Hello,

We fly watch and search missions for rescue services and grid operators, working out of vans. We need a battery-powered quadcopter for surveillance with its own stabilised camera, and would take 60 a year. Our own workshop will maintain them.

It must lift 16 kg of our equipment, which bolts on underneath with four M6 screws on 60 × 180 mm and is up to 300 mm deep. With that aboard it must hover for 18 minutes on no more than 8.8 kW. We fly near houses, so the rotors should stay below 2,800 rpm in that hover. Without our equipment, but with batteries, it may weigh 50 kg. Our chargers serve 14-cell lithium batteries of 53.2 V.

Ready to fly, it has to fit a landing pad 2.5 m square. In the van it gets a floor of 1.2 × 1.2 m and a height of 0.7 m. The crew must make it ready and change batteries without tools, and nobody should lift more than 15 kg at a time for a battery change.

The camera needs a daylight view, a thermal view and a distance reading. It should look from straight down to 25° above the horizon, and 130° to each side.

We work in showers and on wet grass. We must be able to stop the motors from a distance by a route that doesn't depend on the flight computer. One lost battery connection in the air must not bring the aircraft down.

We are aiming for a build cost of EUR 25,000 each, batteries and camera included. Tooling for the whole aircraft should stay under EUR 10,000.

Regards,
Fleet workshop

**Design reasoning**

**What it has to carry**

1. **Loads.** I budget 44 kg for the aircraft. With 16 kg of equipment that is 60 kg, or 60 × 9.81 / 4 = 147 N a rotor in hover. For rough handling and landings I take 3 g on the packs and the payload.

2. **Large, slow rotors.** A 1,036 mm rotor needs an ideal 1.24 kW for 147 N (147^1.5 / √(2 × 1.225 × 0.843)). I expect 7.5 N m at about 2,300 rpm, which is 1.8 kW at the shaft and 8.8 kW from the batteries for all four at 82% efficiency. Power goes inversely with diameter, so 800 mm rotors would take 11.4 kW. The motor drives directly, with no gearbox to maintain. Its 13 N m peak gives 13 / 7.5 = 1.7 times hover thrust, about 255 N. Two rotors on one diagonal turn the opposite way to the others, so their torques cancel.

3. **Two packs, one on each flank.** Eighteen minutes at 8.8 kW is 2.64 kWh. Two packs of fourteen 30 Ah cells hold 3.19 kWh. One large pack would weigh over 20 kg and leave a single connection to fail. Each pack is about 11.7 kg, of which the cells are 9.8 kg. Loaded hover draws 8,800 / 53.2 = 165 A, and each plug is rated for 250 A, so one plug can carry a landing.

**From a 2.24 m aircraft to a 1.2 m van floor**

4. **Arms that fold sideways.** The motors stand 1,202 mm apart. With fixed arms the motors alone would span 1,323 mm, even with the blades off. Arms that come off would break the power leads at every trip. So each arm turns 120° on a vertical 8 mm pin, all the same way round, and the blades fold back along the arms. The folded aircraft is about 1.0 m square.

5. **A toggle clamp under each hinge.** Full thrust bends the hinge with 255 N × 0.469 m = 120 N m, slightly less once the arm's weight is taken off. From the U-bolt to the upper edge of the joint is 58 mm, so the pull is about 2.1 kN. The U-bolt is set to 2.8 kN and the clamp is rated for 6 kN, so the faces stay shut. The clamp goes past its dead centre, and a sprung trigger must be pressed before it opens.

6. **Carbon tube beyond the hinge, aluminium tube before it.** The 45 × 41 mm arm tube sees about 36 MPa where it leaves the hinge sleeve and about 28 MPa at the slot for its leads. From the body out to the hinge, a 56 × 40 × 3 mm aluminium stub sees about 35 MPa at its outer bolts, with the holes taken out. The leads cross the hinge in a conduit, with loose turns in the tube as slack.

7. **Blades on pins.** At full thrust, about 2,300 × √(13 / 7.5) = 3,030 rpm, a 0.16 kg blade with its centre of mass at 0.21 m pulls with 3.4 kN. A 10 mm steel pin held in both hub and cap takes it: across the 16.4 mm between its seats it bends with at most 3,400 × 16.4 / 4 = 13,940 N mm, or about 150 MPa with its tapped hole taken out, and even soft 420 steel yields only at about 345 MPa. Disc springs add enough friction to keep a resting blade in place.

**A body that opens from above and below**

8. **Two decks with the stubs between them.** Flat 3 mm aluminium sheets, webs and posts need only simple drilling jigs. A cast centre would need a pattern, and carbon plate would cost more, so the price aim decides for sheet. Sleeves inside the stubs let the bolts clamp solid metal.

9. **Power in the middle.** Both pack switches feed two copper plates under an insulating hood. Hatches above and below reach the lugs, so an arm is changed without parting the decks.

10. **Two stop channels.** Each pack switch has its own contact on the tail button and its own relay in a remote receiver. A stop opens both. A loose lead opens one, and the other pack carries on.

**Packs that go home by hand**

11. **Long guides before the plug.** Each pack slides down its holder on two 240 mm shoes and stands on a brace of the landing gear. The shoes align it long before the plug meets, and the plug floats by 0.8 mm. A spring plunger snaps out above a strike on the pack with 2 mm to spare. Its sensor bars arming until the pin is right out.

**Ground and camera**

12. **Tall tube legs.** The mounting face is 392 mm above the ground, so equipment 300 mm deep clears it. The gear is 18 mm tube without springs. Sprung legs would add weight and parts; a bent frame is unbolted and replaced.

13. **Camera under the nose.** Three direct-drive axes hang on soft silicone dampers. The ball pans 150° each way and looks from straight down to 30° up.

**Making 60 a year on a small tooling budget**

- Decks, webs, holders and pack cases: laser-cut, and folded where needed. This asks for flat blanks and one bend radius in each piece.
- Hinge parts, motor mounts, controller cases and hubs: milled, with corners that a cutter can reach.
- Motor bases, bells and shafts: turned, so their seats share an axis.
- Small covers, pack inserts and guides: nylon powder printing. It needs no moulds, and hollows and funnels cost nothing extra.
- Canopy: vacuum-formed ASA, with draft and rounded edges. An injection mould would take more than the tooling budget.
- Landing gear: bent soft, welded, heat-treated as one, then drilled. Its sockets float by 1 mm to suit the weld.
- Bought: blades, motor kits, bearings, clamps, carbon tubes, cells, plugs, electronics and camera core. Blades in particular would need moulds and fatigue tests that 60 aircraft can't pay for.

**Assembly and service**

1. Fit the payload nuts and their spacers, posts, switches and copper plates to the lower deck. Add webs and stubs, then close the upper deck.
2. Fit the boards and belly cover, then the landing gear, pack holders and camera.
3. Build each arm on the bench with its motor and controller, and pin it on. Set its U-bolt.
4. Screw the arm leads to the copper plates through both hatches. Fit hood, hatch, flight controller and canopy.
5. Fit the motors' bells with 8 mm screws and test without blades. Then fit propellers and packs.

For service, the canopy lifts off once its six screws are taken out from below and the leads of its antenna and stop button are unplugged. Packs lift out by hand.

**Check against the brief**

- Payload of 16 kg: thrust margin of 1.7 by calculation; to be tested.
- Payload pattern, four M6 on 60 × 180 mm: met. The belly hatch stands nearly 5 mm proud between the screws, so a 6 mm aluminium spacer is bonded round each thread, and flat equipment clears the hatch by over 1 mm. The M6 screws should reach 13 mm beyond the equipment's flange. The equipment comes off for access to the hatch.
- Payload depth of 300 mm: met, with about 92 mm left to the ground. Such equipment has to fit between the cross tubes of the legs, which leave 334 mm, or 326 mm in the top 8 mm, where the rear antenna hangs. Across, the plungers' knobs leave 279 mm when drawn, less room for fingers.
- 18 minutes at 8.8 kW: calculated at 83% of the stored energy, with no margin on power; to be tested. If it draws more, the rotors must grow.
- Below 2,800 rpm in loaded hover: about 2,300 expected; to be tested.
- Mass below 50 kg: 44 kg estimated; to be weighed.
- 14 cells, 53.2 V: met.
- Pad of 2.5 m: met, 2.24 m.
- Van space: met, about 1.0 × 1.0 × 0.57 m. Nothing on the aircraft holds the folded arms, so I pack a strap with it. Buckled round the four motor pods, it draws the arms against their stops.
- No tools for folding or packs: met.
- Lift of 15 kg: met by estimate, 11.7 kg a pack.
- Camera views: met, as the bought core has daylight and thermal cameras and a rangefinder. Its travel is met too, 150° each way and 90° down to 30° up, but a clear view over all of it is missed. The front legs stand in the picture near 130° to each side, the skid corners when it looks sideways and down, and the arms and rotors when it looks sideways and up. To clear them, before release the camera needs a mount that lowers it well below the skids in flight and draws it up to land. Hover power has no margin for the added weight, so the rotors must also grow by about 2.5% for each kilogram ((61 / 60)^1.5 = 1.025), for which the pad has room. The mount's reach and weight, and the blade size that follows, are still to be worked out. Or is it enough for your missions if the pilot turns the nose toward the target? Stabilising is to be tested.
- Showers: to be tested. Water can enter round the packs and drains through the belly; the boards are varnished. Wet grass: standing in it is met, as only skids and legs reach below 92 mm with 300 mm equipment, or 164 mm without; the spray that the rotors raise is to be tested.
- Remote stop and loss of one pack: met by layout. The stop is to be tested on the ground. A pack lost after 18 minutes leaves (3.19 − 2.64) / 2 = 0.28 kWh in the other, under two minutes of hover. Whether its cells can then give 165 / 30 = 5.5 times their capacity must be settled with their maker, then tested in flight.
- Build cost and tooling: not costed; both have to be added up before release. Sheet, printing, forming and bought blades serve them.

The main weak spot is the landing gear. Loaded, I expect it to bend for good above a level touchdown at about 0.75 m/s, and sooner on one skid. So I limit the flight controller's landing speed to 0.5 m/s. One skid that takes the whole blow bends at about 0.75 / √2 = 0.53 m/s, so a drop test on one skid must still show that this is slow enough. If the skid bends, its tube needs more than the present 2.5 mm wall. The model still has the 1,036 mm rotors and a camera mount that can't be lowered.

design.py (build123d, millimetres) builds the pieces and their assembly, and ends with product, the parts list, where each made piece names the folder of its shop programs. Its other words: bodies: what moves as one, the first standing still; joins: how the copies of a body hold; joints: a tree, each at 0 in the pose drawn; stops: copies that meet at the end of a range; cables: drawn only; order: each copy with the way it comes from, and how far; show: about six seconds of the product at work; yearly: how many are made in a year; spec: the ratings, loads, sizes and flows of such a product; drives: what moves each axis; tools: tool points with their payload; balances: it walks, flies, swims or balances; tolerances: datums, sizes and fits that matter, by piece. Part 1 of 4:

FILE: design.py
"""Surveillance quadcopter with folding arms, two plug-in packs and a ball camera. The nose points to -y."""
import functools
import math

from build123d import *


# ---- Layout
ARM_Z = 421  # the arms' axes above the floor
ARM_ANGLES = (-45, 45, 135, 225)  # front right, rear right, rear left, front left
HINGE_AT, MOTOR_AT = 381, 850  # along an arm
FOLD, LATCH_OPEN, TRIGGER_OPEN, BOW_FALL = 120, 90, 25, 180
CLEAR = {2.5: 2.9, 3: 3.4, 4: 4.5, 5: 5.5, 6: 6.6}  # clearance holes
PITCH = {2.5: 0.45, 3: 0.5, 4: 0.7, 5: 0.8, 6: 1, 10: 1}
PILOT = {2.2: 1.7, 2.9: 2.3}  # holes for thread-forming screws


def corners(x, y):
    return [(x, y), (-x, y), (-x, -y), (x, -y)]


def polar(r, angle):
    return r * math.cos(math.radians(angle)), r * math.sin(math.radians(angle))


def turned_by(point, angle):
    return polar(math.hypot(*point), math.degrees(math.atan2(point[1], point[0])) + angle)


# ---- Centre frame
STUB_W, STUB_H, STUB_WALL, STUB_CORNER, STUB_FROM = 56, 40, 3, 1.5, 95
STUB_BOLTS = [(x, y) for x in (115, 175) for y in (-19, 19)]
CRUSH_D = 9  # sleeves round the bolts
DECK_T = 3
DECK_LOW, DECK_HIGH = ARM_Z - STUB_H / 2, ARM_Z + STUB_H / 2  # the decks' inner faces
BELLY_Z, DECK_TOP = DECK_LOW - DECK_T, DECK_HIGH + DECK_T
DECK_SIDE, DECK_EAR = 177, 66  # half width, and half length of the ears that carry the pack holders
LOWER_EDGE = [(44, -339), (100, -196), (DECK_SIDE, -118)]
DECK_TAIL = 189
UPPER_EDGE = [(104, -164), (DECK_SIDE, -91)]
HATCH_D, HATCH_NOTCH, SWITCH_HATCH = 138, (150, 11), (262, 70)  # the bus hood, the bus plates and the pack switches lift out through the upper deck
BUS_OPENING, BELLY_HATCH, HATCH_SCREWS = (110, 110, 25), (134, 122, 16), corners(60, 40)  # the minus lugs are reached from below
POST_D, POST_CHAMFER, POST_THREAD = 9, 0.4, 11
POSTS = corners(135, 60) + corners(60, 135)
WEB_AT, WEB_L, WEB_TAB, WEB_TABS, WEB_PLAY = 152, 196, 20, (-80, 80), 0.4
HARDPOINTS, CLINCH_HOLE = corners(30, 90), 8.75  # M6 clinch nuts
PAYLOAD_SPACER = (CLEAR[6], 12, 6)  # bore, outside, length; flat equipment clears the belly hatch and its screws
BELLY_T = 1.5
BELLY_SCREWS = corners(164, 98) + [(-62, -215), (62, -215)]
BUTTON_Z, BUTTON_D, BUTTON_TRAVEL = 476, 16, 2.5  # in the canopy's tail
ANTENNAS, ANTENNA, ANTENNA_STUD = [(0, -184), (0, 172)], (26, 14), 12  # under the belly, with a free view of the ground
STOPPER_AT, STOPPER_SCREWS = (-52, 171), [(-24, 0), (24, 0)]  # receiver of the remote motor stop
DRAINS_AT, WAY_AT, WAY = 122, 80, (30, 12)  # the belly's slots; the upper deck's ways for the arms' thin leads
LEAD_HOLE = (166, 20, 44)  # for the pack leads, through shelf and upper deck: x, width, length
TRAY_POSTS, TRAY_T = corners(35, 75), 2.5
MOUNT_D, MOUNT_H, MOUNT_END, MOUNT_STUD, MOUNT_THREAD = 15, 15, 9, 10, 4  # hollow silicone dampers
DAMPER_WALLS = (0.9, 1.2)  # 0.3 N/mm under the 0.18 kg tray and 0.6 under the 0.43 kg gimbal: 13 and 12 Hz, against 32 Hz and more from the rotors
TRAY_Z = DECK_TOP + STUB_H + MOUNT_H
PILOT_SCREWS = [(0, -42), (0, 42)]  # flight controller
SENSOR_HOLE, SENSOR_HOLE_D, SENSOR_LEAD = (178, 22), 6, 3  # for the lead of a pack's lock
BOARD_AT, BOARD_SIZE, BOARD_HOLES, BOARD_LIFT, PCB_T = (0, -122), (220, 56), corners(47, 23) + [(103, -23), (-103, -23)], 12, 1.6
BOARD_INLETS, BOARD_PLUGS, PLUG_ROW = [(103, 10), (91, 10)], dict(pilot=-99, spare=-75, stop=-57, radio=-28, camera=-8, motors=26), 22
LAMP_PLUGS = (88, 78, 68, 58)
RADIO_AT, RADIO_SCREWS = (0, 122), [(-44, 0), (44, 0)]
STEADY_AT, STEADY_SCREWS = (0, -235), [(-24, 0), (24, 0)]  # gimbal controller
SWITCH_X, SWITCH_SCREWS = (82, 130), [(96, -17), (118, 17)]
BUS_R, BUS_T, BUS_Z, BUS_LUG_R = 48, 5, (DECK_LOW + 11, DECK_LOW + 22), 36
BUS_TERMINAL, TERMINAL_THREAD, LUG_T, LUG_AXIS = (72, 12), 10, 1.5, 4
BUS_BORE, BUS_EAR, TERMINAL_W = 44, (6.5, 20), 18  # an ear's end beyond its screw, and its width
HOOD_R, HOOD_WALL, HOOD_SCREWS = 67, 2, [(0, -69), (0, 69)]  # the insulating hood over the bus

LEG_D, LEG_WALL, LEG_BEND = 18, 2.5, 36
LEG_AT, KNEE_Z = 175, 256
SKID_X, SKID_Y = 273, 331
BRACE_D, BRACE_WALL, CROSS_Z, BRACE_Z = 16, 2, 351, 184
SOCKET_D, SOCKET_T, SOCKET_L, SOCKET_HOLES_R, LEG_BOLT_Z = 48, 4, 30, 18, 374
LEG_OUT, LEG_TOP = LEG_AT * math.sqrt(2), BELLY_Z - SOCKET_T
SOCKET_HOLES = [polar(SOCKET_HOLES_R, 90 * k) for k in range(4)]
SOCKET_HOLE, SOCKET_SCREW = 6, (16, 9.4, 0.8)  # each socket floats by 1 each way under flanged screws, to suit the welded gear
NUT_PLATE = (STUB_BOLTS[-1][0] + CRUSH_D / 2 - LEG_OUT, 25, STUB_W - 2 * STUB_WALL - 0.5, 5)  # from, to, width, thickness
SKID_PATH = [Vector(LEG_AT, -LEG_AT, LEG_TOP), Vector(LEG_AT, -LEG_AT, KNEE_Z), Vector(SKID_X, -SKID_Y, LEG_D / 2), Vector(SKID_X, SKID_Y, LEG_D / 2), Vector(LEG_AT, LEG_AT, KNEE_Z), Vector(LEG_AT, LEG_AT, LEG_TOP)]
LEG_WAY = (SKID_PATH[2] - SKID_PATH[1]).normalized()
BRACE_END = SKID_PATH[1] + LEG_WAY * ((BRACE_Z - KNEE_Z) / LEG_WAY.Z)
LEG_RAKE = math.degrees(math.asin(-LEG_WAY.Y))
LEG_SPLAY = math.degrees(math.atan2(LEG_WAY.X, -LEG_WAY.Z))
COPE_D, BRACE_VENT = LEG_D + 0.1, 3
COPE_BACK = 4.5  # a coped tube ends this far short of the leg's axis

# ---- Arm hinge, from the plane of its pin
PIN_Y, PIN_D, KNUCKLE = 27, 8, 6
COLLAR_BACK, COLLAR_H, PLUG_END, PLUG_PLAY, PLUG_CHAMFER = -13.5, 54, -54, 0.4, 0.6
COLLAR_W = 2 * (PIN_Y + KNUCKLE)
COLLAR_WINDOW = (34, 19, 5.5)
LUG_H, FORK_H, LUG_END, LUG_R, LUG_SIDE = 17.8, 18, 20, 7, 5
FORK_BACK = (KNUCKLE * math.cos(math.radians(FOLD)) - LUG_SIDE) / math.sin(math.radians(FOLD))  # the folded lug stops here
PIN_SHOULDER, FORK_LEAD = 40, 0.8
PIN_SEAT = PIN_SHOULDER - COLLAR_H / 2
COLLAR_SCREWS = [(-39, -10), (-39, 10)]
TUBE_D, TUBE_BORE, SEAT_D, RING_R = 45, 41, 45.2, 25.5  # the tube is sold within 0.1
SEAT_LEAD, TUBE_HOLE, INSERT_D = 0.8, 5, 40.8  # lead-in of tube and seats; the tube's screw holes; the inserts leave room for epoxy
TUBE_STOP, SLEEVE_END, SLEEVE_MOUTH = 9, 80, 36
FLANGE_FROM, FLANGE_Y, FLANGE_H, SLIT = 28, 35, 22, (-3, 0)
SLEEVE_BOLTS = [(38 + 17.5 * k, y) for k in range(3) for y in (-30, 30)]
BUSH_D, BUSH_L = 10, 8  # two in the lug
CONDUIT_D, CONDUIT_END = 18, 95  # the leads cross the hinge in a corrugated conduit, which is fast in the collar and slides 57 out of the tube as the arm folds
GUIDE_FLANGE, GUIDE_END, GUIDE_PLAY, GUIDE_FLARE = (42, 27, 2.5), -10, 0.4, 5

# ---- Arm latch, from the same plane: a toggle clamp under the stub, whose U-bolt draws a catch under the sleeve
# Full thrust bends the hinge with 115 N m, which is 1.95 kN at the U-bolt. That is set to 2.8 kN, so the faces stay shut up to 165 N m; base and catch each bear on a shoulder
LATCH_BASE, LATCH_W, LATCH_T, LATCH_LUG = (-53, COLLAR_BACK), 50, 2.5, 6
LATCH_SCREWS, LATCH_THREAD = [(x, y) for x in (-46, -21) for y in (-21, 21)], 8.5
LEVER_PIN, TRUNNION, BOW_AT, TRIGGER_PIN = (-19, -33), (-32, -31.5), (33, -33.5), (-48.5, -33.5)  # x, z; shut, the trunnion lies past the dead centre
LEVER_PIN_D, TRUNNION_D, TRIGGER_PIN_D, BOW_WIRE, BOW_Y, BOW_TAIL, BOW_NUT = 5, 8, 2.5, 6, 12, 12, (10, 5)
LEVER_GAP, LEVER_WEB, LEVER_Z, GRIP = LATCH_LUG + 0.4, (-88, -47), (-49, -40), (-91, -45)
LEVER_W = LEVER_GAP + 2 * LATCH_T
CATCH_X, CATCH_W, CATCH_T, CATCH_SEAT, CATCH_POST, CATCH_LIP = (11, 45), 12, 5, -24.8, (9, 12), (1, 4)
CATCH_SCREWS = [(16, 0), (40, 0)]  # they pass through sleeve and tube into the root insert, and hold the arm in
CATCH_SCREW_SEAT = (8, 2.5)  # their counterbores, which keep the heads out of the U-bolt's way
KEEL_W, KEEL_Z = 16, -28  # the sleeve's shoulder for the catch

# ---- Pod, from the point where the motor's axis meets the arm's
MOUNT_X, PLATFORM_FROM, PLATFORM_W, PLATFORM_Z, NECK_R = (-49, 44), -84, 44, (27.6, 35), 8.2
CLAMP_END, CLAMP_Y, CLAMP_Z, CLAMP_SLIT = -28, 33.5, (-12, 8), (-5.5, -2.5)
CLAMP_SCREWS = [(x, y) for x in (-43.5, -33.5) for y in (-30, 30)]
MOUNT_SLOTS, SLOT_W, SLOT_Z, SLOT_FLOOR = (-24, 22), 5.4, (-19, 17), 11
CROSS_SCREWS, CAP_SCREW_X, SPOT_Y, SPOT_D = (-9, 9), 36, 25, 8
TUBE_END, INSERT_L, INSERT_BORE = 30, 34, 30
ROOT_INSERT, ROOT_LIP = (KNUCKLE + 0.4, 48), 2.5  # the root insert's ends, from the hinge, and the radius of its mouth
TUBE_DRAIN = (-60, 3)  # x and diameter, underneath
MOTOR_SCREWS, MOTOR_THREAD, MOTOR_PILOT = corners(25, 16), 9, 36
PILOT_SEAT = (MOTOR_PILOT + 0.05, PLATFORM_Z[1] - 2.5)
COVER_X, COVER_SCREWS, COVER_SEAT = (-83, -62), [(-71, -17.5), (-71, 17.5)], 47
MOTOR_R, BELL_Z, BELL_RIM_Z, BELL_TOP, BELL_UNDER, BELL_BORE = 60, 68, 78, 80, 76.5, 114
VENTS, VENT_Z, VENT_CUTTER, VENT_AT = 22, (69.5, 76), 16, 63.2
STATOR_Z, STATOR_BORE, STATOR_R, SLOTS, POLES = (46, 64), 76, 55.5, 36, 42
YOKE_R, TOOTH_W, YOKE_BORE, YOKE_Z = 42, 4, 116.4, 43.5
BASE_R, BASE_FLANGE, BASE_FLOOR, BASE_WELL, BASE_TOP = 50, 39, 40, (20, 35), 70.5
BASE_VENTS = [polar(45.3, 18 * k) for k in range(-8, 9)]
BASE_WINDOWS = [polar(27.5, a) for a in (0, 65, 90, 115, 180, 245, 270, 295)]
VENT_D, WINDOW_D, LEAD_NOTCH = 6, 9, 24
BEARING, BEARING_Z = (15, 32, 9), (41, 58)  # 6002
BEARING_TOP = BEARING_Z[1] + BEARING[2]
CIRCLIP_D, CIRCLIP_T, CIRCLIP_GROOVE = 33.7, 1.2, 1.3  # DIN 472
CROWN_HOLES, CROWN_HOLE_D = [(0, -24), (0, 24)], 3
SHAFT_FLANGE, SHAFT_FLANGE_Z, SHAFT_PILOT, SHAFT_TOP, SHAFT_THREAD = 44, 71.5, 16, 85, 13
HUB_TOP, HUB_L, HUB_W, HUB_MIDDLE, HUB_SCREWS, HUB_SCREW_SEAT = 88, 114, 30, (52, 37), corners(13, 12.5), (7.5, 4)
PIVOT_R, PIVOT_D, PIVOT_SINK, PIVOT_HEAD, PIVOT_THREAD = 41, 10, 4, (13, 2), 12  # a blade turns on a headed pin, pressed through the hub and seated in the cap
CAP_T, CAP_L, CAP_W, CAP_BEVEL, CAP_WAIST, PILLAR_L, CAP_GROOVE = 8, 110, 28, 5, (44, 17), 38, (66, 9, 1.2)
ROOT_D, ROOT_PAD, ROOT_H, ROOT_BUSH, WASHER_T, WASHER_D = 38, (32, 12), 12, 12, 1.5, 28
ROOT_LIFT = 0.1  # a root meets the faces of hub and cap after rocking 0.2 deg, before its bush cocks at 0.35
DISC_SPRING = (10.2, 20, 0.5)  # DIN 2093 C, 1.15 high when free: bore, outside, thickness
SPRING_POCKET, SPRING_H = 21.5, 1.4  # two disc springs, bore against bore, lie squeezed in the cap and bear on the upper washer's steel back
WASHER_TOP = HUB_TOP + ROOT_H + 2 * WASHER_T
CAP_Z = (WASHER_TOP + ROOT_LIFT, WASHER_TOP + ROOT_LIFT + CAP_T)
COUNTERSINK = {5: 11.2}  # ISO 10642
BLADE_Z = HUB_TOP + WASHER_T + ROOT_H / 2
BLADE_LAG, BLADE_SWING = 4, (102.6, 103.6)  # as set; swing toward the leading and the trailing edge
BLADE_ROWS = [  # radius, y of leading and trailing edge, z of leading and trailing edge, thickness
    (43, 17.5, -17.5, 0, 0, 11), (52, 19.5, -19.5, 0, 0, 11), (64, 26, -23, 1, -2, 10.8), (78, 32, -29, 3, -6, 10.2), (100, 33, -39, 3, -12, 8.6), (125, 33, -49, 3, -17, 7), (150, 34, -52, 3, -20, 6),
    (200, 34, -47, 3, -18, 5), (250, 34, -41.5, 3, -16.5, 4.8), (300, 34, -35.5, 3, -15, 4.5), (350, 34, -29, 3, -12.5, 4.1), (400, 33.5, -22.5, 3, -10, 3.6), (460, 33, -14, 3, -6.5, 3), (518, 32, -5, 3, -3, 2.4)]
AEROFOIL = [(0, 0), (0.03, 0.42), (0.12, 0.8), (0.3, 1), (0.55, 0.82), (0.8, 0.42), (1, 0)]  # share of chord, share of thickness
AEROFOIL_STEPS, CAMBER, EDGE_T = [0, 0.06, 0.15, 0.32, 0.56, 0.8, 1], 0.02, 0.9
ESC_X, ESC_W, ESC_Z, ESC_WALL, ESC_ROOF, FIN_ROOT, PIN_TOP = (-195, -84.5), 44, (28, 63), 2.5, 49, 53, 60
ESC_EARS, EAR_W, EAR_Y, EAR_TOP = [(x, y) for x in (-163, -112) for y in (-26.5, 26.5)], 14, 31, 33
PIN_FIELD, ESC_BLOCK, FIN_GAP, FIN_PITCH, ROW_PITCH = (-186, -135), (-135, -103), 3.2, 5.4, 6.8
BLOCK_GROOVE = 0.5  # the fins' slots run on over the block this deep
ESC_SCREWS, ESC_THREAD, ESC_BOARD_Z, ESC_RIB = [(-187 + 26 * k, 0) for k in range(4)], 5.5, 43, 7  # the board is screwed to a rib between its two rows of MOSFETs
MOSFET, MOSFET_PITCH, GAP_PAD, PAD_GAP = (11, 10), (15, 21), (88, 11, 1), 0.7  # the pads are squeezed by 0.3 and pass 1.1 K/W a MOSFET
PHASES, PHASE_D, PHASE_LEAD, PHASE_Z, ESC_INLET = (-8.5, 0, 8.5), 7, 5.5, 39, (-176, 24, 22)  # the inlet lies wholly under the floor's saddle
INLET_PLAY, INLET_WALL = 0.3, 1.2  # the floor's collar lines it
TRAY_X, TRAY_W, POD_TRAY_Z, TAB_END = (-48, 46), 56, (-41, -29), -76
TRAY_HOLES, TRAY_HOLE_D = corners(23, 22), 4
LAMP_BOARD_D, LAMP_BOARD_X, LAMP_END, LENS_D, LENS_T, LAMP_RIBS = 29, 55, 68, 28, 2.5, 10

# ---- Canopy: corners of its facets, right half
SKIN, DRAFT, CANOPY_FOOT, CANOPY_TOP = 2, 1.5, 394, 555
CANOPY_PLAN = [(47, -347), (106, -196), (191.5, -110.5), (191.5, 110.5), (106, 196)]
FACET_CORNERS = dict(
    chin=(60, -360, 390), cheek=(116, -202, 390), wing_foot=(204, -116, 390), flank_foot=(204, 116, 390), tail_foot=(112, 208, 390),
    nose=(47, -347, 457), shoulder=(105, -194, 505), wing=(191, -109, 497), flank=(191, 109, 497), tail=(105, 195, 500),
    beak=(25, -297, 496), snout=(27, -245, 524), brow=(98, -179, 524), eave=(143, -78, 541), rear_eave=(143, 78, 541),
    rim_front=(114, -103, CANOPY_TOP), rim_side=(130, -57, CANOPY_TOP), rim_rear=(131, 71, CANOPY_TOP), notch=(78, 104, CANOPY_TOP), nape=(72, 122, CANOPY_TOP), crest=(76, 143, 572))
SIDE_FACETS = ["chin cheek shoulder nose", "cheek wing_foot wing shoulder", "wing_foot flank_foot flank wing", "flank_foot tail_foot tail flank", "nose shoulder beak",
               "beak shoulder brow", "beak brow snout", "brow shoulder eave", "brow eave rim_front", "rim_front eave rim_side", "shoulder wing eave", "eave wing flank rear_eave",
               "rim_side eave rear_eave rim_rear", "rim_rear rear_eave crest", "crest rear_eave flank", "crest flank tail", "rim_rear crest notch", "notch crest nape"]
CROSS_FACETS = ["chin nose", "nose beak", "beak snout", "snout brow", "brow rim_front", "rim_front rim_side rim_rear notch nape", "nape crest", "crest tail", "tail tail_foot", "tail_foot flank_foot wing_foot cheek chin"]
BLEND, BLENDED = 6, ["crest", "crest rim_rear", "rim_rear rim_side", "rim_side rim_front", "nose", "nose shoulder", "shoulder wing", "tail crest", "crest notch"]  # edges, by their corners
RIDGE = [(-236, 524, 25), (-286, 496, 24), (-338, 459, 5)]  # the round ridge of the nose: y, z, radius
RIDGE_IN = [(-0.7, -1), (-0.3, -0.75), (-0.1, -0.5)]  # how its circles move inside the wall, over the wall's thickness
STEP = [(553, 76, 14), (561, 72, 34)]  # the raised rear of the spine: z, half width, front
ROOF_WINDOW = [(78, -99), (110, -99), (125, -56), (126, 67), (78, 97)]
SIDE_WINDOW, WINDOW_CORNERS, NICHE_X, NICHE_WALL = [(148, 60), (174, 93)], (3.2, 6.5), 143, 2.4
NOTCH_CUTTER, NOTCH_AT, NOTCH_SHIFT, NOTCH_TOP = 63, 229, 3.5, DECK_HIGH + 0.8  # the stubs' notches are left by a disc cutter
WELL_DEPTH = 14
PUCK_AT, PUCK_D, PUCK_H = (0, -220, 524), (80, 72), 10.5
PUCK_SEAL, PUCK_LEAD, GASKET_T = 27, 10, 1
PUCK_SCREWS = [polar(PUCK_SEAL, a) for a in (30, 150, 270)]
LUG_AT, CANOPY_LUG = (201, 40), (20, 16)  # along an arm and across it, toward the pack; width, height
NOSE_LUG_AT = 70  # from the nose's corner; these two stiffen the deck above the camera

# ---- Pack, for the right side; x from the pack's middle
PACK_X, PACK_W, PACK_L = 238.5, 92.5, 237
CASE_W, CASE_L, CASE_Z, CASE_T, CASE_BEND, BACK_T = 90, 234.5, (195, 470), 1.2, 2, 3
RING_Z = 325
RING_SLOTS = [(24, 12, 2, 45, 112), (47, 11, 2, 15, 148), (69, 11, 3, 40, 98), (91, 11, 2, 165, 162), (118, 13, 4, 45, 28)]  # radius, width, count, middle, sweep
END_SLOTS, END_SLOT = [251 + 27.3 * k for k in range(5)], (63, 15, 15)  # length, width, slope
CASE_SCREWS = [(0, 207), (0, 231), (0, 374), (0, 396), (-5, 412), (5, 412)]
WINDOW_Z, WINDOW = 433, (18, 16)
CELL, CELL_Z, CELL_TABS, TAB_W, TAB_T, TAB_TOP, STACK_Y = (10.6, 108, 240), 211, (-24, 24), 28, 0.4, 470, 54.5
FOAM_T, FLOOR_Z = 6, CELL_Z - 3  # the side pads yield 7.4 in all as the cells swell by a tenth; the floor pad takes up their length
FOOT, RAMP = (10, 56, 6), (10, 9)
PACK_PLAY, PACK_LEAD = 0.3, 1.5  # floor and frame have this play at each end of the case, and this lead-in
TONGUE_W, TONGUE_T, TONGUE_Z, TONGUE_TAPER = 35, 6.5, (235, 381), 3  # the tongues of floor and frame end here, 0.75 from the cells
STRIP_T, LINER_W, LINER_T, LINER_RIM = 1.5, 80, 2, 5  # between them a strip, with a liner on each side, closes the end's slots
LID_Z, LEDGE_Z, LID_TOP, LID_WALL = 459, 481, 513, 2
LID_SCREWS = corners(38.5, 111.5)
HEAD_X, HEAD_Y, HEAD_Z = -82, (48, 70), 492
HANDLE_W, HANDLE_L, HANDLE_SCREWS, HANDLE_SEAT = 25, 200, [(0, -89), (0, 89)], LID_TOP - 5
BMS_Z, BMS_SCREWS = 462, [(0, -STACK_Y), (0, STACK_Y)]
HOLDER_X, HOLDER_T, HOLDER_W, HOLDER_FOOT, SHELF_Z, SHELF_END, SHELF_W = 185, 3, 160, 164, 458, 150, 116
HOLDER_POSTS, HOLDER_POST, HOLDER_POST_Y, HOLDER_SCREWS = (-50, 50), (12, 25), (6, -4), (-10, 10)
SHOE_Z, SHOE_H, SHOE_Y, SHOE_BACK, SHOE_SCREW_Y, SHOE_SCREWS = 319, 240, (71, 91), 180.5, 86, (-90, -30, 30, 90)
SHOE_PLAY, SHOE_MOUTH = (0.3, 0.5), (22, 178, 5, 6)  # each way in x and y; the mouth's length, back, and flare in x and y
SADDLES, SADDLE_W, SADDLE_END, SADDLE_TOP, SADDLE_BOLT_Z, SADDLE_BOLTS = (-104, 104), 26, 220, 191, 170, (-6.5, 6.5)  # they tie the holder's foot to the side brace
SADDLE_FLARE, SADDLE_NUT = 8, (7.4, 7)  # the nuts' pockets: flats, depth
PLUNGER_Z, PLUNGER_BLOCK, PLUNGER_SCREWS, PLUNGER_TRAVEL, PLUNGER_D, SENSOR_R = 330, (14, 44, 20), (-15, 15), 5, 5, 14
STRIKE, STRIKE_RAMP, STRIKE_GAP = (4, 16, 24), 60, 2  # the plunger rides over the strike and springs out above it; the gap takes up all scatter of the pack's height
PLUG_X, PLUG_SCREWS, SOCKET_SCREWS, PLUG_EAR = 169, (-44, 44), (-34, 34), 5.8  # the plug is on the aircraft and the socket on the pack
NOSE, NOSE_Z, SHROUD_Z, CONTACTS, CONTACT, SIGNAL_AT = (18, 52), 470, (468, 485), (-13, 13), (3, 16), (4, 0)

# ---- Camera, from the ball's centre
BALL_AT, BALL_R, BALL_WALL, BALL_FLAT, BALL_SEAM, CAMERA_DIP = (0, -313, 332), 40, 2, -32, -16, 22
LENSES, HOOD_D, BALL_ROOM, GLASS = [(-14, -34, 7), (9.5, -34.5, 12), (12, -37, -14)], 22.5, -30.5, (19, 1.5)
DRIVE_D, DRIVE_H, DRIVE_HUB, DRIVE_OUT, DRIVE_WALL, DRIVE_BORE = 30, 12, 17, 5, 2.5, 5
DRIVE_SCREWS, HUB_HOLES = [(-12.5, 0), (12.5, 0)], [(0, -5.7), (0, 5.7)]
ROLL_FACE, ARM_T, ARM_H, ARM_DISC, ARM_KNEE, ARM_BEND, ARM_LEAD = 52, 4, 22, 36, 18, 4, 16
PAN_RANGE, ROLL_RANGE, TILT_RANGE, OVERRUN = 150, 40, (-30, 90), 5  # each axis meets a hard stop this far beyond its range
PAN_STOP, ROLL_STOP, TILT_STOP = (3, 30), (4, 15.5), (3.5, 21)  # diameter of pin or lug, and its radius
PAN_FACE = BELLY_Z - MOUNT_H - BALL_AT[2]
GIMBAL_PLATE, GIMBAL_MOUNTS = (98, -53, 42), [(-26, -14), (26, -14), (-34, 28), (34, 28)]
CORE_SCREWS, CORE_BACK = [(0, -6.5), (0, 6.5)], 19
SINK_SEAM, SINK_SPIGOT, SINK_POST = 22, 58.6, 22  # the back of the ball is an aluminium cap, to whose post the core is screwed with heat paste
SINK_STEPS = [(27.8, 27), (25, 29.5), (22, 32), (17.6, 34.5)]  # its hollow: radius, floor

SUB, ADD, KEEP = Mode.SUBTRACT, Mode.ADD, Mode.INTERSECT
UP, DOWN = (0, 0, 1), (0, 0, -1)


def around(size, middle=0):
    return middle - size / 2, middle + size / 2


def block(x, y, z, mode=ADD):
    """A box between the given bounds."""
    with Locations((sum(x) / 2, sum(y) / 2, sum(z) / 2)):
        Box(abs(x[1] - x[0]), abs(y[1] - y[0]), abs(z[1] - z[0]), mode=mode)


def rod(d, at, way, length, mode=ADD):
    """A cylinder that starts at a point."""
    with Locations(Plane(at, z_dir=way)):
        Cylinder(d / 2, length, align=(Align.CENTER, Align.CENTER, Align.MIN), mode=mode)


def holes(d, points, z0, z1):
    for x, y in points:
        rod(d, (x, y, min(z0, z1)), UP, abs(z1 - z0), SUB)


def blind_thread(d, at, way, depth):
    """A tapped hole; its core hole runs three pitches further."""
    rod(d, at, way, depth, SUB)
    rod(d - PITCH[d], at, way, depth + 3 * PITCH[d], SUB)


def outline(points, plane=Plane.XY, radius=0):
    with BuildSketch(plane) as sketch:
        with BuildLine():
            Polyline(*points, close=True)
        make_face()
        if radius:
            fillet(sketch.vertices(), radius)
    return sketch.sketch


def both_sides(half):
    return half + [(-x, y) for x, y in reversed(half)]


def revolved(section):
    """A turned piece from its half section (r, z)."""
    with BuildPart() as part:
        revolve(outline(section, Plane.XZ), Axis.Z)
    return part.part


def ring(bore, outside, z0, z1):
    return revolved([(bore / 2, z0), (outside / 2, z0), (outside / 2, z1), (bore / 2, z1)])


def on_arms(points):
    return [turned_by(p, a) for a in ARM_ANGLES for p in points]


def shifted(points, by):
    return [(x + by[0], y + by[1]) for x, y in points]


# ================================================================ Centre frame
HOLDER_POST_X = HOLDER_X - HOLDER_POST[0] / 2
HOLDER_POST_HOLES = [(s * HOLDER_POST_X, s * (y + math.copysign(HOLDER_POST_Y[0], y))) for s in (1, -1) for y in HOLDER_POSTS]
SWITCH_HOLES = [(s * x, s * y) for s in (1, -1) for x, y in SWITCH_SCREWS]
LEG_HOLES = on_arms(shifted(SOCKET_HOLES, (LEG_OUT, 0)))
UNIT_HOLES = shifted(STEADY_SCREWS, STEADY_AT) + shifted(STOPPER_SCREWS, STOPPER_AT)
GIMBAL_HOLES = shifted(GIMBAL_MOUNTS, BALL_AT)
LUG_IN = sum(CANOPY_PLAN[4]) / math.sqrt(2) - LUG_AT[0]  # from the canopy's outside to a lug's screw
NOSE_ANGLE = math.degrees(math.atan2(CANOPY_PLAN[0][0] - CANOPY_PLAN[1][0], CANOPY_PLAN[1][1] - CANOPY_PLAN[0][1]))
NOSE_LUG, = shifted([turned_by((-LUG_IN, NOSE_LUG_AT), NOSE_ANGLE)], CANOPY_PLAN[0])
LUG_HOLES = [turned_by((LUG_AT[0], s * LUG_AT[1]), a) for s, a in zip((1, -1, 1, -1), ARM_ANGLES)] + both_sides([NOSE_LUG])
LUG_ANGLES = (*ARM_ANGLES, NOSE_ANGLE, 180 - NOSE_ANGLE)


def deck_blank(front, rear):
    """A deck's outline, with the slots and holes that both decks share."""
    with BuildSketch() as deck:
        ears = [(DECK_SIDE, -DECK_EAR - 4), (HOLDER_X, -DECK_EAR), (HOLDER_X, DECK_EAR), (DECK_SIDE, DECK_EAR + 4)]
        add(outline(both_sides(front + ears + rear), radius=3))
        with PolarLocations(WEB_AT, 4):
            with Locations(*[(0, y) for y in WEB_TABS]):
                Rectangle(DECK_T + WEB_PLAY, WEB_TAB + WEB_PLAY, mode=SUB)
        with Locations(*on_arms(STUB_BOLTS)):
            Circle(CLEAR[5] / 2, mode=SUB)
        with Locations(*POSTS, *HOLDER_POST_HOLES):
            Circle(CLEAR[4] / 2, mode=SUB)
    return deck.sketch


def make_lower_deck():
    with BuildPart() as deck:
        with BuildSketch():
            add(deck_blank(LOWER_EDGE, [(DECK_SIDE, -LOWER_EDGE[2][1]), (106, DECK_TAIL)]))
            with PolarLocations(LEG_OUT - 15, 4, start_angle=45):
                SlotOverall(SOCKET_D + 34, SOCKET_D + 4)  # tongues under the stubs
            with Locations((0, 0)):
                RectangleRounded(*BUS_OPENING, mode=SUB)
            with Locations(SENSOR_HOLE, turned_by(SENSOR_HOLE, 180)):
                Circle(SENSOR_HOLE_D / 2, mode=SUB)
            with Locations((0, -DRAINS_AT), (0, DRAINS_AT)):
                RectangleRounded(90, 36, 12, mode=SUB)
            with Locations((-42, -184), (42, -184)):
                RectangleRounded(40, 36, 12, mode=SUB)
            with Locations(*LEG_HOLES, *SWITCH_HOLES, *GIMBAL_HOLES, *LUG_HOLES):
                Circle(CLEAR[4] / 2, mode=SUB)
            with Locations(*HARDPOINTS):
                Circle(CLINCH_HOLE / 2, mode=SUB)
            with Locations(*ANTENNAS):
                Circle(ANTENNA_STUD / 2 + 0.25, mode=SUB)
            with Locations(*HOOD_SCREWS):
                Circle(CLEAR[3] / 2, mode=SUB)
            with Locations(BALL_AT[:2]):
                Circle(8, mode=SUB)
            with Locations(*BELLY_SCREWS, *HATCH_SCREWS, *UNIT_HOLES):
                Circle(3 / 2, mode=SUB)
        extrude(amount=DECK_T)
    return deck.part


def make_upper_deck():
    with BuildPart() as deck:
        with BuildSketch():
            add(deck_blank(UPPER_EDGE, [(x, -y) for x, y in reversed(UPPER_EDGE)]))
            Circle(HATCH_D / 2, mode=SUB)
            SlotOverall(*HATCH_NOTCH, rotation=90, mode=SUB)
            with Locations((LEAD_HOLE[0], 0), (-LEAD_HOLE[0], 0)):
                SlotOverall(LEAD_HOLE[2], LEAD_HOLE[1], rotation=90, mode=SUB)
            RectangleRounded(*SWITCH_HATCH, 12, mode=SUB)
            with PolarLocations(WAY_AT, 4, start_angle=45):
                SlotOverall(*WAY, rotation=90, mode=SUB)
            with Locations(*TRAY_POSTS):
                Circle(CLEAR[4] / 2, mode=SUB)
            with Locations(*shifted(BOARD_HOLES, BOARD_AT), *shifted(RADIO_SCREWS, RADIO_AT)):
                Circle(3 / 2, mode=SUB)
        extrude(amount=DECK_T)
    return deck.part


def make_web():
    with BuildPart() as web:
        with BuildSketch():
            Rectangle(WEB_L, STUB_H - WEB_PLAY)
            with Locations(*[(x, 0) for x in WEB_TABS]):
                Rectangle(WEB_TAB, STUB_H + 2 * DECK_T - 0.6)
            RectangleRounded(50, STUB_H - 8, 6, mode=SUB)
            with Locations((-62, 0), (62, 0)):
                SlotOverall(44, 20, mode=SUB)
        extrude(amount=DECK_T)
    return web.part


def make_post():
    with BuildPart() as post:
        rod(POST_D, (0, 0, 0), UP, STUB_H)
        chamfer(post.edges().filter_by(GeomType.CIRCLE), POST_CHAMFER)
        blind_thread(4, (0, 0, 0), UP, POST_THREAD)
        blind_thread(4, (0, 0, STUB_H), DOWN, POST_THREAD)
    return post.part


def make_holder_post():
    with BuildPart() as post:
        Box(*HOLDER_POST, STUB_H)
        for s in (1, -1):
            blind_thread(4, (0, HOLDER_POST_Y[0], s * STUB_H / 2), (0, 0, -s), POST_THREAD)
        for z in HOLDER_SCREWS:
            rod(5, (-10, HOLDER_POST_Y[1], z), (1, 0, 0), 20, SUB)
    return post.part


def make_stub():
    with BuildPart() as stub:
        with BuildSketch(Plane.YZ.offset(STUB_FROM)):
            RectangleRounded(STUB_W, STUB_H, STUB_CORNER)
            Rectangle(STUB_W - 2 * STUB_WALL, STUB_H - 2 * STUB_WALL, mode=SUB)
        extrude(amount=HINGE_AT + COLLAR_BACK - STUB_FROM)
        holes(CLEAR[5], STUB_BOLTS, -STUB_H, 0)
        holes(CRUSH_D, STUB_BOLTS, 0, STUB_H)
        holes(CLEAR[4], shifted(COLLAR_SCREWS, (HINGE_AT, 0)), 0, STUB_H)
        holes(CLEAR[4], shifted(SOCKET_HOLES, (LEG_OUT, 0)) + shifted(LATCH_SCREWS, (HINGE_AT, 0)), -STUB_H, 0)
    return stub.part


CRUSH_SLEEVE = (CLEAR[5], CRUSH_D - 0.05, STUB_H - STUB_WALL)


def make_crush_sleeve():
    """It drops through a stub's upper wall, so that the bolt clamps solid metal."""
    bore, outside, length = CRUSH_SLEEVE
    return ring(bore, outside, 0, length)


def make_payload_spacer():
    """It stands under a hardpoint, through the belly cover."""
    bore, outside, length = PAYLOAD_SPACER
    return ring(bore, outside, 0, length)


def make_nut_plate():
    """The stub's walls guide it, and it stops on the outer crush sleeves."""
    start, end, width, thick = NUT_PLATE
    with BuildPart() as plate:
        with BuildSketch():
            with Locations(((start + end) / 2, 0)):
                RectangleRounded(end - start, width, 3)
            with Locations(((start - end) / 2 + 2, 0)):
                RectangleRounded(-start - end - 6, width - 12, 5, mode=SUB)
            Circle(10, mode=SUB)
        extrude(amount=thick)
        holes(4, SOCKET_HOLES, 0, thick)
    return plate.part


def make_belly_cover():
    with BuildPart() as cover:
        with BuildSketch():
            edge = [(64, -262), (94, -190), (172, -112), (172, 112), (100, DECK_TAIL - 4)]
            add(outline(both_sides(edge), radius=5))
            with Locations(*on_arms(STUB_BOLTS), *POSTS, *SWITCH_HOLES, *HARDPOINTS, *HOOD_SCREWS):
                Circle(6.5, mode=SUB)  # room for heads and nuts
            with Locations(*HOLDER_POST_HOLES, *LUG_HOLES):
                Circle(12, mode=SUB)
            with Locations(*ANTENNAS):
                Circle(ANTENNA[0] / 2 + 2, mode=SUB)
            RectangleRounded(*BUS_OPENING, mode=SUB)
            with Locations(*BELLY_SCREWS, *HATCH_SCREWS):
                Circle(2, mode=SUB)
            with Locations(*UNIT_HOLES):
                Circle(3, mode=SUB)
            with GridLocations(12, 2 * DRAINS_AT, 7, 2):
                SlotOverall(28, 3, rotation=90, mode=SUB)  # vents and drains, clear of the bus
        extrude(amount=BELLY_T)
    return cover.part


def make_belly_hatch():
    with BuildPart() as hatch:
        with BuildSketch():
            RectangleRounded(*BELLY_HATCH)
            with Locations(*HATCH_SCREWS):
                Circle(2, mode=SUB)
        extrude(amount=BELLY_T)
    return hatch.part


def make_tray():
    with BuildPart() as tray:
        with BuildSketch():
            RectangleRounded(2 * TRAY_POSTS[0][0] + 18, 2 * TRAY_POSTS[0][1] + 18, 9)
            with Locations((0, -68), (0, 68)):
                SlotOverall(40, 16, mode=SUB)
            with Locations(*TRAY_POSTS):
                Circle(CLEAR[4] / 2, mode=SUB)
            with Locations(*PILOT_SCREWS):
                Circle(CLEAR[3] / 2, mode=SUB)
        extrude(amount=TRAY_T)
    return tray.part


BUS_LUGS = [polar(BUS_LUG_R, a) for a in ARM_ANGLES]
BUS_ENDS = [BUS_TERMINAL, (-BUS_TERMINAL[0], -BUS_TERMINAL[1])]


def make_bus_plate():
    with BuildPart() as plate:
        with BuildSketch():
            Circle(BUS_R)
            for x, y in BUS_ENDS:
                with Locations((x / 2, y)):
                    RectangleRounded(abs(x) + 2 * BUS_EAR[0], BUS_EAR[1], 4)
            Circle(BUS_BORE / 2, mode=SUB)
            with Locations(*BUS_ENDS):
                Circle(CLEAR[6] / 2, mode=SUB)
        extrude(amount=BUS_T)
        holes(5, BUS_LUGS, 0, BUS_T)
    return plate.part


def make_bus_spacer():
    """It fills the gap between the plus and the minus plate."""
    gap, r = BUS_Z[1] - BUS_Z[0] - BUS_T, BUS_BORE / 2 - 0.3
    with BuildPart() as spacer:
        add(revolved([(r - 2, -3), (r - 0.6, -3), (r, -2.4), (r, 0), (BUS_R + 3, 0), (BUS_R + 3, gap), (r, gap), (r, gap + 2.4), (r - 0.6, gap + 3), (r - 2, gap + 3)]))
        for z in ((0, 1.5), (gap - 1.5, gap)):  # room for the screws' tips
            add(ring(2 * BUS_LUG_R - 14, 2 * BUS_LUG_R + 14, *z), mode=SUB)
    return spacer.part


def make_bus_hood():
    """It keeps water and dropped parts off the bus, and stands between its ears and the switches' cases. It goes on over the finished wiring, through the upper hatch."""
    top, end, half = STUB_H - 0.5, SWITCH_X[0] - 0.5, BUS_TERMINAL[1] + BUS_EAR[1] / 2 + 3.5
    with BuildPart() as hood:
        for wall, mode in ((0, ADD), (HOOD_WALL, SUB)):
            with BuildSketch():
                Circle(HOOD_R - wall)
                RectangleRounded(2 * (end - wall), 2 * (half - wall), 3 - wall)
            extrude(amount=top - wall, mode=mode)
        for x, y in HOOD_SCREWS:
            rod(7, (x, y, 0), UP, 12)
        holes(PILOT[2.9], HOOD_SCREWS, 0, 10)
        for k in (1, -1):
            for s, z in zip((-1, 1), BUS_Z):  # notches for the switches' terminals
                block((k * BUS_TERMINAL[0], k * SWITCH_X[0]), around(TERMINAL_W + 1, k * s * BUS_TERMINAL[1]), (0, z - DECK_LOW + 0.5), SUB)
        with BuildSketch():
            with PolarLocations(HOOD_R, 4, start_angle=45):
                Rectangle(10, 9)  # slots for the arms' leads
        extrude(amount=top - HOOD_WALL - 1, mode=SUB)
    return hood.part


def make_avionics_board():
    with BuildPart() as board:
        with BuildSketch():
            Rectangle(*BOARD_SIZE)
            with Locations(*BOARD_HOLES):
                Circle(3.2 / 2, mode=SUB)
        extrude(amount=PCB_T)
    return board.part


# ================================================================ Landing gear
SPIGOT_R = LEG_D / 2 - LEG_WALL - 0.15
SOCKET_SECTION = [(SPIGOT_R - 1, -SOCKET_L), (SPIGOT_R, 1 - SOCKET_L), (SPIGOT_R, 0), (SOCKET_D / 2, 0)]


def make_leg_socket():
    with BuildPart() as socket:
        add(revolved([(0, -SOCKET_L), *SOCKET_SECTION, (SOCKET_D / 2, SOCKET_T), (0, SOCKET_T)]))
        holes(SOCKET_HOLE, [turned_by(p, 45) for p in SOCKET_HOLES], 0, SOCKET_T)
        rod(CLEAR[4], (-10, 0, LEG_BOLT_Z - LEG_TOP), (1, 0, 0), 20, SUB)
    return socket.part


def make_skid():
    with BuildPart() as skid:
        with BuildLine() as path:
            FilletPolyline(*SKID_PATH, radius=LEG_BEND)
        with BuildSketch(Plane(SKID_PATH[0])):
            Circle(LEG_D / 2)
            Circle(LEG_D / 2 - LEG_WALL, mode=SUB)
        sweep(path=path.wire())
        for y in (-LEG_AT, LEG_AT):
            rod(CLEAR[4], (LEG_AT - LEG_D, y, LEG_BOLT_Z), (1, 0, 0), 2 * LEG_D, SUB)
    return skid.part


def coped_length(reach, rake):
    """Half the sawn length of a tube whose coped ends meet two raked legs."""
    return reach - COPE_BACK / math.cos(math.radians(rake))


def coped_tube(reach, rake):
    with BuildPart() as tube:
        with BuildSketch(Plane.YZ):
            Circle(BRACE_D / 2)
            Circle(BRACE_D / 2 - BRACE_WALL, mode=SUB)
        extrude(amount=reach + BRACE_D, both=True)
        for s in (1, -1):
            with Locations(Location((s * reach, 0, 0), (0, -s * rake, 0))):
                Cylinder(COPE_D / 2, 80, mode=SUB)
                with Locations((s * (30 - COPE_BACK), 0, 0)):
                    Box(60, 40, 80, mode=SUB)
        rod(BRACE_VENT, (0, 0, 0), DOWN, BRACE_D, SUB)  # vent for welding
    return tube.part


def make_cross_tube():
    return coped_tube(LEG_AT, 0)


def make_side_brace():
    return coped_tube(-BRACE_END.Y, LEG_RAKE)


# ================================================================ Hinge and latch
PLUG_W, PLUG_H = STUB_W - 2 * STUB_WALL - PLUG_PLAY, STUB_H - 2 * STUB_WALL - PLUG_PLAY


def make_collar():
    with BuildPart() as collar:
        block((COLLAR_BACK, KNUCKLE), around(COLLAR_W), around(COLLAR_H))
        fillet(collar.edges().filter_by(Axis.Z).group_by(Axis.X)[-1], KNUCKLE)
        with BuildSketch(Plane.YZ.offset(PLUG_END)):
            RectangleRounded(PLUG_W, PLUG_H, 2)
        extrude(amount=COLLAR_BACK - PLUG_END)
        chamfer(collar.faces().sort_by(Axis.X)[0].edges(), PLUG_CHAMFER)
        with BuildSketch(Plane.YZ):
            RectangleRounded(*COLLAR_WINDOW)
        extrude(amount=-PLUG_END, both=True, mode=SUB)
        block((FORK_BACK, KNUCKLE), around(COLLAR_W), around(FORK_H), SUB)  # the forks
        extrude(outline([(x, s * z) for s in (1, -1) for x, z in [(KNUCKLE - FORK_LEAD, FORK_H / 2), (KNUCKLE, FORK_H / 2 + FORK_LEAD)][::s]], Plane.XZ), COLLAR_W, both=True, mode=SUB)  # their lead-in
        holes(PIN_D + 0.01, [(0, PIN_Y)], -COLLAR_H / 2, PIN_SEAT)
        holes(6, [(0, PIN_Y)], 0, COLLAR_H)
        holes(5, [(0, -PIN_Y)], -COLLAR_H, 0)  # the spare fork takes a blanking screw
        holes(3.3, [(0, -PIN_Y)], 0, COLLAR_H)
        holes(4, COLLAR_SCREWS, 0, STUB_H)
        for x, y in LATCH_SCREWS:
            blind_thread(4, (x, y, -PLUG_H / 2), UP, LATCH_THREAD)
    return collar.part

def make_lead_guide():
    """It holds the conduit in the middle of the collar's window, and its flared cheeks lead it into the bend."""
    width, high, thick = GUIDE_FLANGE
    half = (CONDUIT_D + GUIDE_PLAY) / 2
    with BuildPart() as guide:
        with BuildSketch(Plane.YZ.offset(PLUG_END)):
            RectangleRounded(COLLAR_WINDOW[0] - GUIDE_PLAY, COLLAR_WINDOW[1] - GUIDE_PLAY, COLLAR_WINDOW[2])
        extrude(amount=GUIDE_END - PLUG_END)
        block((PLUG_END, GUIDE_END), around(2 * half), around(high), SUB)
        fillet([e for e in guide.edges().filter_by(Axis.Z).group_by(Axis.X)[-1] if abs(e.center().Y) < half + 0.1], GUIDE_FLARE)
        with BuildSketch(Plane.YZ.offset(PLUG_END)):
            RectangleRounded(width, high, 3)
            Circle(half, mode=SUB)
        extrude(amount=-thick)
    return guide.part


def seat_lead(x, way):
    """The chamfer at the mouth of a tube's seat."""
    with Locations(Plane((x, 0, 0), z_dir=(way, 0, 0))):
        Cone(SEAT_D / 2 + SEAT_LEAD, SEAT_D / 2, SEAT_LEAD, align=(Align.CENTER, Align.CENTER, Align.MIN), mode=SUB)


def ring_with_bars(bars, radius, plane):
    """The clamp ring's section with bars (y, z bounds) blended into it."""
    with BuildSketch(plane) as section:
        with Locations(Rot(0, 0, 90)):
            Circle(RING_R)
        for y, z in bars:
            with Locations((sum(y) / 2, sum(z) / 2)):
                Rectangle(y[1] - y[0], z[1] - z[0])
        fillet(section.vertices().filter_by(lambda v: abs(math.hypot(v.X, v.Y) - RING_R) < 1e-4), radius)
    return section.sketch


def make_sleeve():
    with BuildPart() as sleeve:
        side = PIN_Y + LUG_SIDE
        extrude(ring_with_bars([(around(2 * side), around(LUG_H)), (around(KEEL_W), (KEEL_Z, 0))], 4.2, Plane.YZ.offset(KNUCKLE)), FLANGE_FROM - KNUCKLE)
        with BuildSketch(Plane.XY.offset(-LUG_H / 2)) as lugs:
            add(outline([(0, PIN_Y - LUG_R), (TUBE_STOP, PIN_Y - LUG_R), (TUBE_STOP, side), (0, side)]))
            with Locations((0, PIN_Y)):
                Circle(LUG_R)
            fillet(lugs.vertices().filter_by(lambda v: abs(v.Y - side) < 1e-4 and v.X < LUG_R), 4.2)
            mirror(about=Plane.XZ)
        extrude(amount=LUG_H, dir=UP)
        extrude(ring_with_bars([((-FLANGE_Y, FLANGE_Y), around(FLANGE_H))], 6.2, Plane.YZ.offset(FLANGE_FROM)), SLEEVE_END - FLANGE_FROM)
        rod(SEAT_D, (TUBE_STOP, 0, 0), (1, 0, 0), SLEEVE_END, SUB)
        seat_lead(SLEEVE_END, -1)
        rod(SLEEVE_MOUTH, (0, 0, 0), (1, 0, 0), SLEEVE_END, SUB)
        for s in (1, -1):
            block((LUG_END, FLANGE_FROM), (s * (RING_R + 0.1), s * FLANGE_Y), around(2 * RING_R), SUB)
            with BuildSketch(Plane.XZ.offset(s * 20)):
                SlotCenterPoint((SLEEVE_END, sum(SLIT) / 2), (LUG_END + 3, sum(SLIT) / 2), SLIT[1] - SLIT[0])
            extrude(amount=s * 20, mode=SUB)
        holes(BUSH_D, [(0, PIN_Y)], -LUG_H, LUG_H)
        holes(CLEAR[4], SLEEVE_BOLTS, -FLANGE_H / 2, FLANGE_H / 2)
        block((CATCH_X[0], CATCH_X[1] + 1), around(2 * KEEL_W), (KEEL_Z, CATCH_SEAT), SUB)
        holes(CLEAR[4], CATCH_SCREWS, -RING_R, 0)
    return sleeve.part


# ================================================================ Arm and pod
def make_arm_tube():
    start = HINGE_AT + TUBE_STOP - MOTOR_AT
    with BuildPart() as tube:
        rod(TUBE_D, (start, 0, 0), (1, 0, 0), TUBE_END - start)
        chamfer(tube.edges().filter_by(GeomType.CIRCLE), SEAT_LEAD / 2)
        rod(TUBE_BORE, (start, 0, 0), (1, 0, 0), TUBE_END - start, SUB)
        for x in CROSS_SCREWS:
            rod(TUBE_HOLE, (x, -TUBE_D, 0), (0, 1, 0), 2 * TUBE_D, SUB)
            rod(TUBE_HOLE, (x, 0, 0), DOWN, TUBE_D, SUB)
        holes(TUBE_HOLE, shifted(CATCH_SCREWS, (HINGE_AT - MOTOR_AT, 0)), -TUBE_D, 0)
        holes(TUBE_DRAIN[1], [(TUBE_DRAIN[0], 0)], -TUBE_D, 0)
        with BuildSketch():
            with Locations((ESC_INLET[0], 0)):
                SlotOverall(*ESC_INLET[1:])
        extrude(amount=TUBE_D, mode=SUB)
    return tube.part


INSERT_SECTION = [(INSERT_BORE / 2, -INSERT_L / 2), (INSERT_D / 2 - SEAT_LEAD, -INSERT_L / 2), (INSERT_D / 2, SEAT_LEAD - INSERT_L / 2), (INSERT_D / 2, INSERT_L / 2 - SEAT_LEAD),
                  (INSERT_D / 2 - SEAT_LEAD, INSERT_L / 2), (INSERT_BORE / 2, INSERT_L / 2)]
INSERT_WAYS = [(0, 1, 0), (0, -1, 0), (1, 0, 0)]


def make_tube_insert():
    with BuildPart() as insert:
        add(revolved(INSERT_SECTION))
        for z in CROSS_SCREWS:
            for way in INSERT_WAYS:
                rod(4, (0, 0, z), way, TUBE_D, SUB)
    return insert.part


ROOT_NOSE = SLEEVE_MOUTH / 2 - 0.2
ROOT_OUTSIDE = [(ROOT_NOSE, ROOT_INSERT[0]), (ROOT_NOSE, TUBE_STOP), (INSERT_D / 2, TUBE_STOP), (INSERT_D / 2, ROOT_INSERT[1] - SEAT_LEAD), (INSERT_D / 2 - SEAT_LEAD, ROOT_INSERT[1])]


def make_root_insert():
    """It is bonded in flush with the tube's end, set by pins through the screw holes. Its nose lines the sleeve's mouth, and both its ends are rounded for the conduit."""
    with BuildPart() as insert:
        add(revolved([(INSERT_BORE / 2, ROOT_INSERT[0]), *ROOT_OUTSIDE, (INSERT_BORE / 2, ROOT_INSERT[1])]))
        fillet(insert.edges().filter_by(GeomType.CIRCLE).group_by(SortBy.RADIUS)[0], ROOT_LIP)
        for z, _ in CATCH_SCREWS:
            rod(4, (0, 0, z), (1, 0, 0), TUBE_D, SUB)
    return insert.part


SIDE_HOLES = [(x, CLEAR[4]) for x in CROSS_SCREWS] + [(CAP_SCREW_X, CLEAR[3])]


def make_motor_mount():
    neck_z = PLATFORM_Z[0] - NECK_R
    neck_y = math.sqrt((RING_R + NECK_R) ** 2 - neck_z**2)
    touch = [v * RING_R / (RING_R + NECK_R) for v in (neck_y, neck_z)]
    eave = (PLATFORM_W / 2, neck_z + math.sqrt(NECK_R**2 - (neck_y - PLATFORM_W / 2) ** 2))
    with BuildPart() as mount:
        with BuildSketch(Plane.YZ.offset(MOUNT_X[0])):
            with BuildLine():
                ThreePointArc((-touch[0], touch[1]), (0, -RING_R), tuple(touch))
                for s in (1, -1):
                    ThreePointArc((s * touch[0], touch[1]), (s * (neck_y - NECK_R), neck_z), (s * eave[0], eave[1]))
                Polyline(eave, (eave[0], PLATFORM_Z[1]), (-eave[0], PLATFORM_Z[1]), (-eave[0], eave[1]))
            make_face()
        extrude(amount=MOUNT_X[1] - MOUNT_X[0], dir=(1, 0, 0))
        for s in (1, -1):
            for x, d in SIDE_HOLES:
                rod(d, (x, s * 15, 0), (0, s, 0), 15, SUB)
                rod(SPOT_D, (x, s * SPOT_Y, 0), (0, s, 0), 5, SUB)
        extrude(ring_with_bars([((-CLAMP_Y, CLAMP_Y), CLAMP_Z)], 6.2, Plane.YZ.offset(MOUNT_X[0])), CLAMP_END - MOUNT_X[0])
        block((PLATFORM_FROM, MOUNT_X[0]), around(PLATFORM_W), PLATFORM_Z)
        for s in (1, -1):
            with BuildSketch(Plane.XZ.offset(s * SLOT_FLOOR)):
                with Locations(*[(x, sum(SLOT_Z) / 2) for x in MOUNT_SLOTS]):
                    SlotOverall(SLOT_Z[1] - SLOT_Z[0], SLOT_W, rotation=90)
            extrude(amount=s * 30, mode=SUB)
            block((MOUNT_X[0], MOUNT_SLOTS[0]), (s * 20, s * 40), CLAMP_SLIT, SUB)
        holes(CLEAR[4], [(x, 0) for x in CROSS_SCREWS], -30, -15)
        rod(SEAT_D, (MOUNT_X[0], 0, 0), (1, 0, 0), 100, SUB)
        seat_lead(MOUNT_X[0], 1)
        holes(CLEAR[3], CLAMP_SCREWS, CLAMP_SLIT[1], CLAMP_Z[1])
        holes(3, CLAMP_SCREWS, CLAMP_Z[0], CLAMP_SLIT[0])
        holes(3, COVER_SCREWS, *PLATFORM_Z)
        holes(PILOT_SEAT[0], [(0, 0)], PILOT_SEAT[1], PLATFORM_Z[1])
        for x, y in MOTOR_SCREWS:
            blind_thread(5, (x, y, PLATFORM_Z[1]), DOWN, MOTOR_THREAD)
    return mount.part


BASE_FOOT = PLATFORM_Z[1] - 2
BASE_OUTSIDE = [(BASE_WELL[0] - 0.5, BASE_TOP), (BASE_WELL[0], BASE_TOP - 0.5), (BASE_WELL[0], STATOR_Z[1]), (STATOR_BORE / 2 - 0.6, STATOR_Z[1]), (STATOR_BORE / 2 - 0.03, STATOR_Z[1] - 0.6),
                (STATOR_BORE / 2 - 0.03, STATOR_Z[0]), (40.5, STATOR_Z[0]), (40.5, BASE_FLANGE), (BASE_R, BASE_FLANGE), (BASE_R, PLATFORM_Z[1])]
BASE_UNDERSIDE = [(MOTOR_PILOT / 2 - 0.5, BASE_FOOT), (MOTOR_PILOT / 2, BASE_FOOT + 0.5), (MOTOR_PILOT / 2, PLATFORM_Z[1]), (BASE_R, PLATFORM_Z[1])]
BASE_INSIDE = [(BEARING[1] / 2 + 0.5, BASE_TOP), (BEARING[1] / 2, BASE_TOP - 0.5), (BEARING[1] / 2, BEARING_Z[0]), (14, BEARING_Z[0]), (14, BASE_FOOT)]


def make_motor_base():
    with BuildPart() as base:
        add(revolved(BASE_OUTSIDE + BASE_UNDERSIDE[-2::-1] + BASE_INSIDE[::-1]))
        holes(CIRCLIP_D, [(0, 0)], BEARING_TOP, BEARING_TOP + CIRCLIP_GROOVE)
        add(ring(2 * BASE_WELL[0], 2 * BASE_WELL[1], BASE_FLOOR, BASE_TOP), mode=SUB)
        holes(CLEAR[5], MOTOR_SCREWS, BASE_FOOT, BASE_FLOOR)
        holes(WINDOW_D, BASE_WINDOWS, PLATFORM_Z[1], BASE_FLOOR)
        holes(VENT_D, BASE_VENTS, BASE_FOOT, BASE_FLANGE)
        with BuildSketch(Plane.XY.offset(BASE_FOOT)):
            with Locations((-BASE_R - 1, 0)):
                RectangleRounded(20, LEAD_NOTCH, 4.2)
        extrude(amount=BASE_FLANGE - BASE_FOOT, mode=SUB)
    return base.part


def make_stator_core():
    with BuildPart() as core:
        with BuildSketch(Plane.XY.offset(STATOR_Z[0])):
            Circle(YOKE_R)
            with PolarLocations((YOKE_R + STATOR_R) / 2 - 1, SLOTS):
                Rectangle(STATOR_R - YOKE_R, TOOTH_W)
            with PolarLocations(STATOR_R - 1, SLOTS):
                Rectangle(1.8, 7.6)
            Circle(STATOR_BORE / 2, mode=SUB)
        extrude(amount=STATOR_Z[1] - STATOR_Z[0])
    return core.part


def make_stator_winding():
    height, middle = STATOR_Z[1] - STATOR_Z[0], sum(STATOR_Z) / 2
    with BuildPart() as coil:
        with BuildSketch(Plane.YZ.offset(YOKE_R + 0.5)):
            with Locations((0, middle)):
                RectangleRounded(7, height + 6, 2)
                Rectangle(TOOTH_W, height, mode=SUB)
        extrude(amount=10.5)
    with BuildPart() as winding:
        with PolarLocations(0, SLOTS):
            add(coil.part)
        add(ring(2 * YOKE_R + 4, 2 * YOKE_R + 12, STATOR_Z[0] - 4.5, STATOR_Z[0] - 2.5))  # the phase links
    return winding.part


def make_magnet_ring():
    with BuildPart() as rotor:
        add(revolved([(YOKE_BORE / 2, YOKE_Z), (MOTOR_R + 0.5, YOKE_Z), (MOTOR_R + 0.5, YOKE_Z + 2.5), (MOTOR_R, YOKE_Z + 2.5), (MOTOR_R, BELL_Z), (YOKE_BORE / 2, BELL_Z)]))
        with BuildSketch(Plane.XY.offset(STATOR_Z[0])):
            with PolarLocations(STATOR_R + 2, POLES):
                Rectangle(3, 7)
        extrude(amount=STATOR_Z[1] - STATOR_Z[0] - 0.5)
    return rotor.part


BELL_SPIGOT = YOKE_BORE / 2 + 0.04  # shrunk into the magnet ring's H7 bore with retaining compound; it tightens as the motor warms
BELL_OUTSIDE = [(BELL_SPIGOT - 0.4, STATOR_Z[1]), (BELL_SPIGOT, STATOR_Z[1] + 0.4), (BELL_SPIGOT, BELL_Z), (MOTOR_R, BELL_Z), (MOTOR_R, BELL_RIM_Z - 0.8)]
BELL_CROWN = [(24, BELL_TOP), (MOTOR_R - 0.8, BELL_RIM_Z), (MOTOR_R, BELL_RIM_Z - 0.8)]
BELL_INSIDE = [(BELL_BORE / 2, STATOR_Z[1]), (BELL_BORE / 2, BELL_UNDER), (SHAFT_PILOT / 2, BELL_UNDER), (SHAFT_PILOT / 2, BELL_TOP)]


def make_bell():
    with BuildPart() as bell:
        add(revolved(BELL_OUTSIDE + BELL_CROWN[-2::-1] + BELL_INSIDE[::-1]))
        holes(VENT_CUTTER, [polar(VENT_AT, 360 * k / VENTS) for k in range(VENTS)], *VENT_Z)
        holes(CLEAR[4], HUB_SCREWS, BELL_UNDER, BELL_TOP)
        holes(CROWN_HOLE_D, CROWN_HOLES, BELL_UNDER - 1, BELL_TOP + 1)
    return bell.part
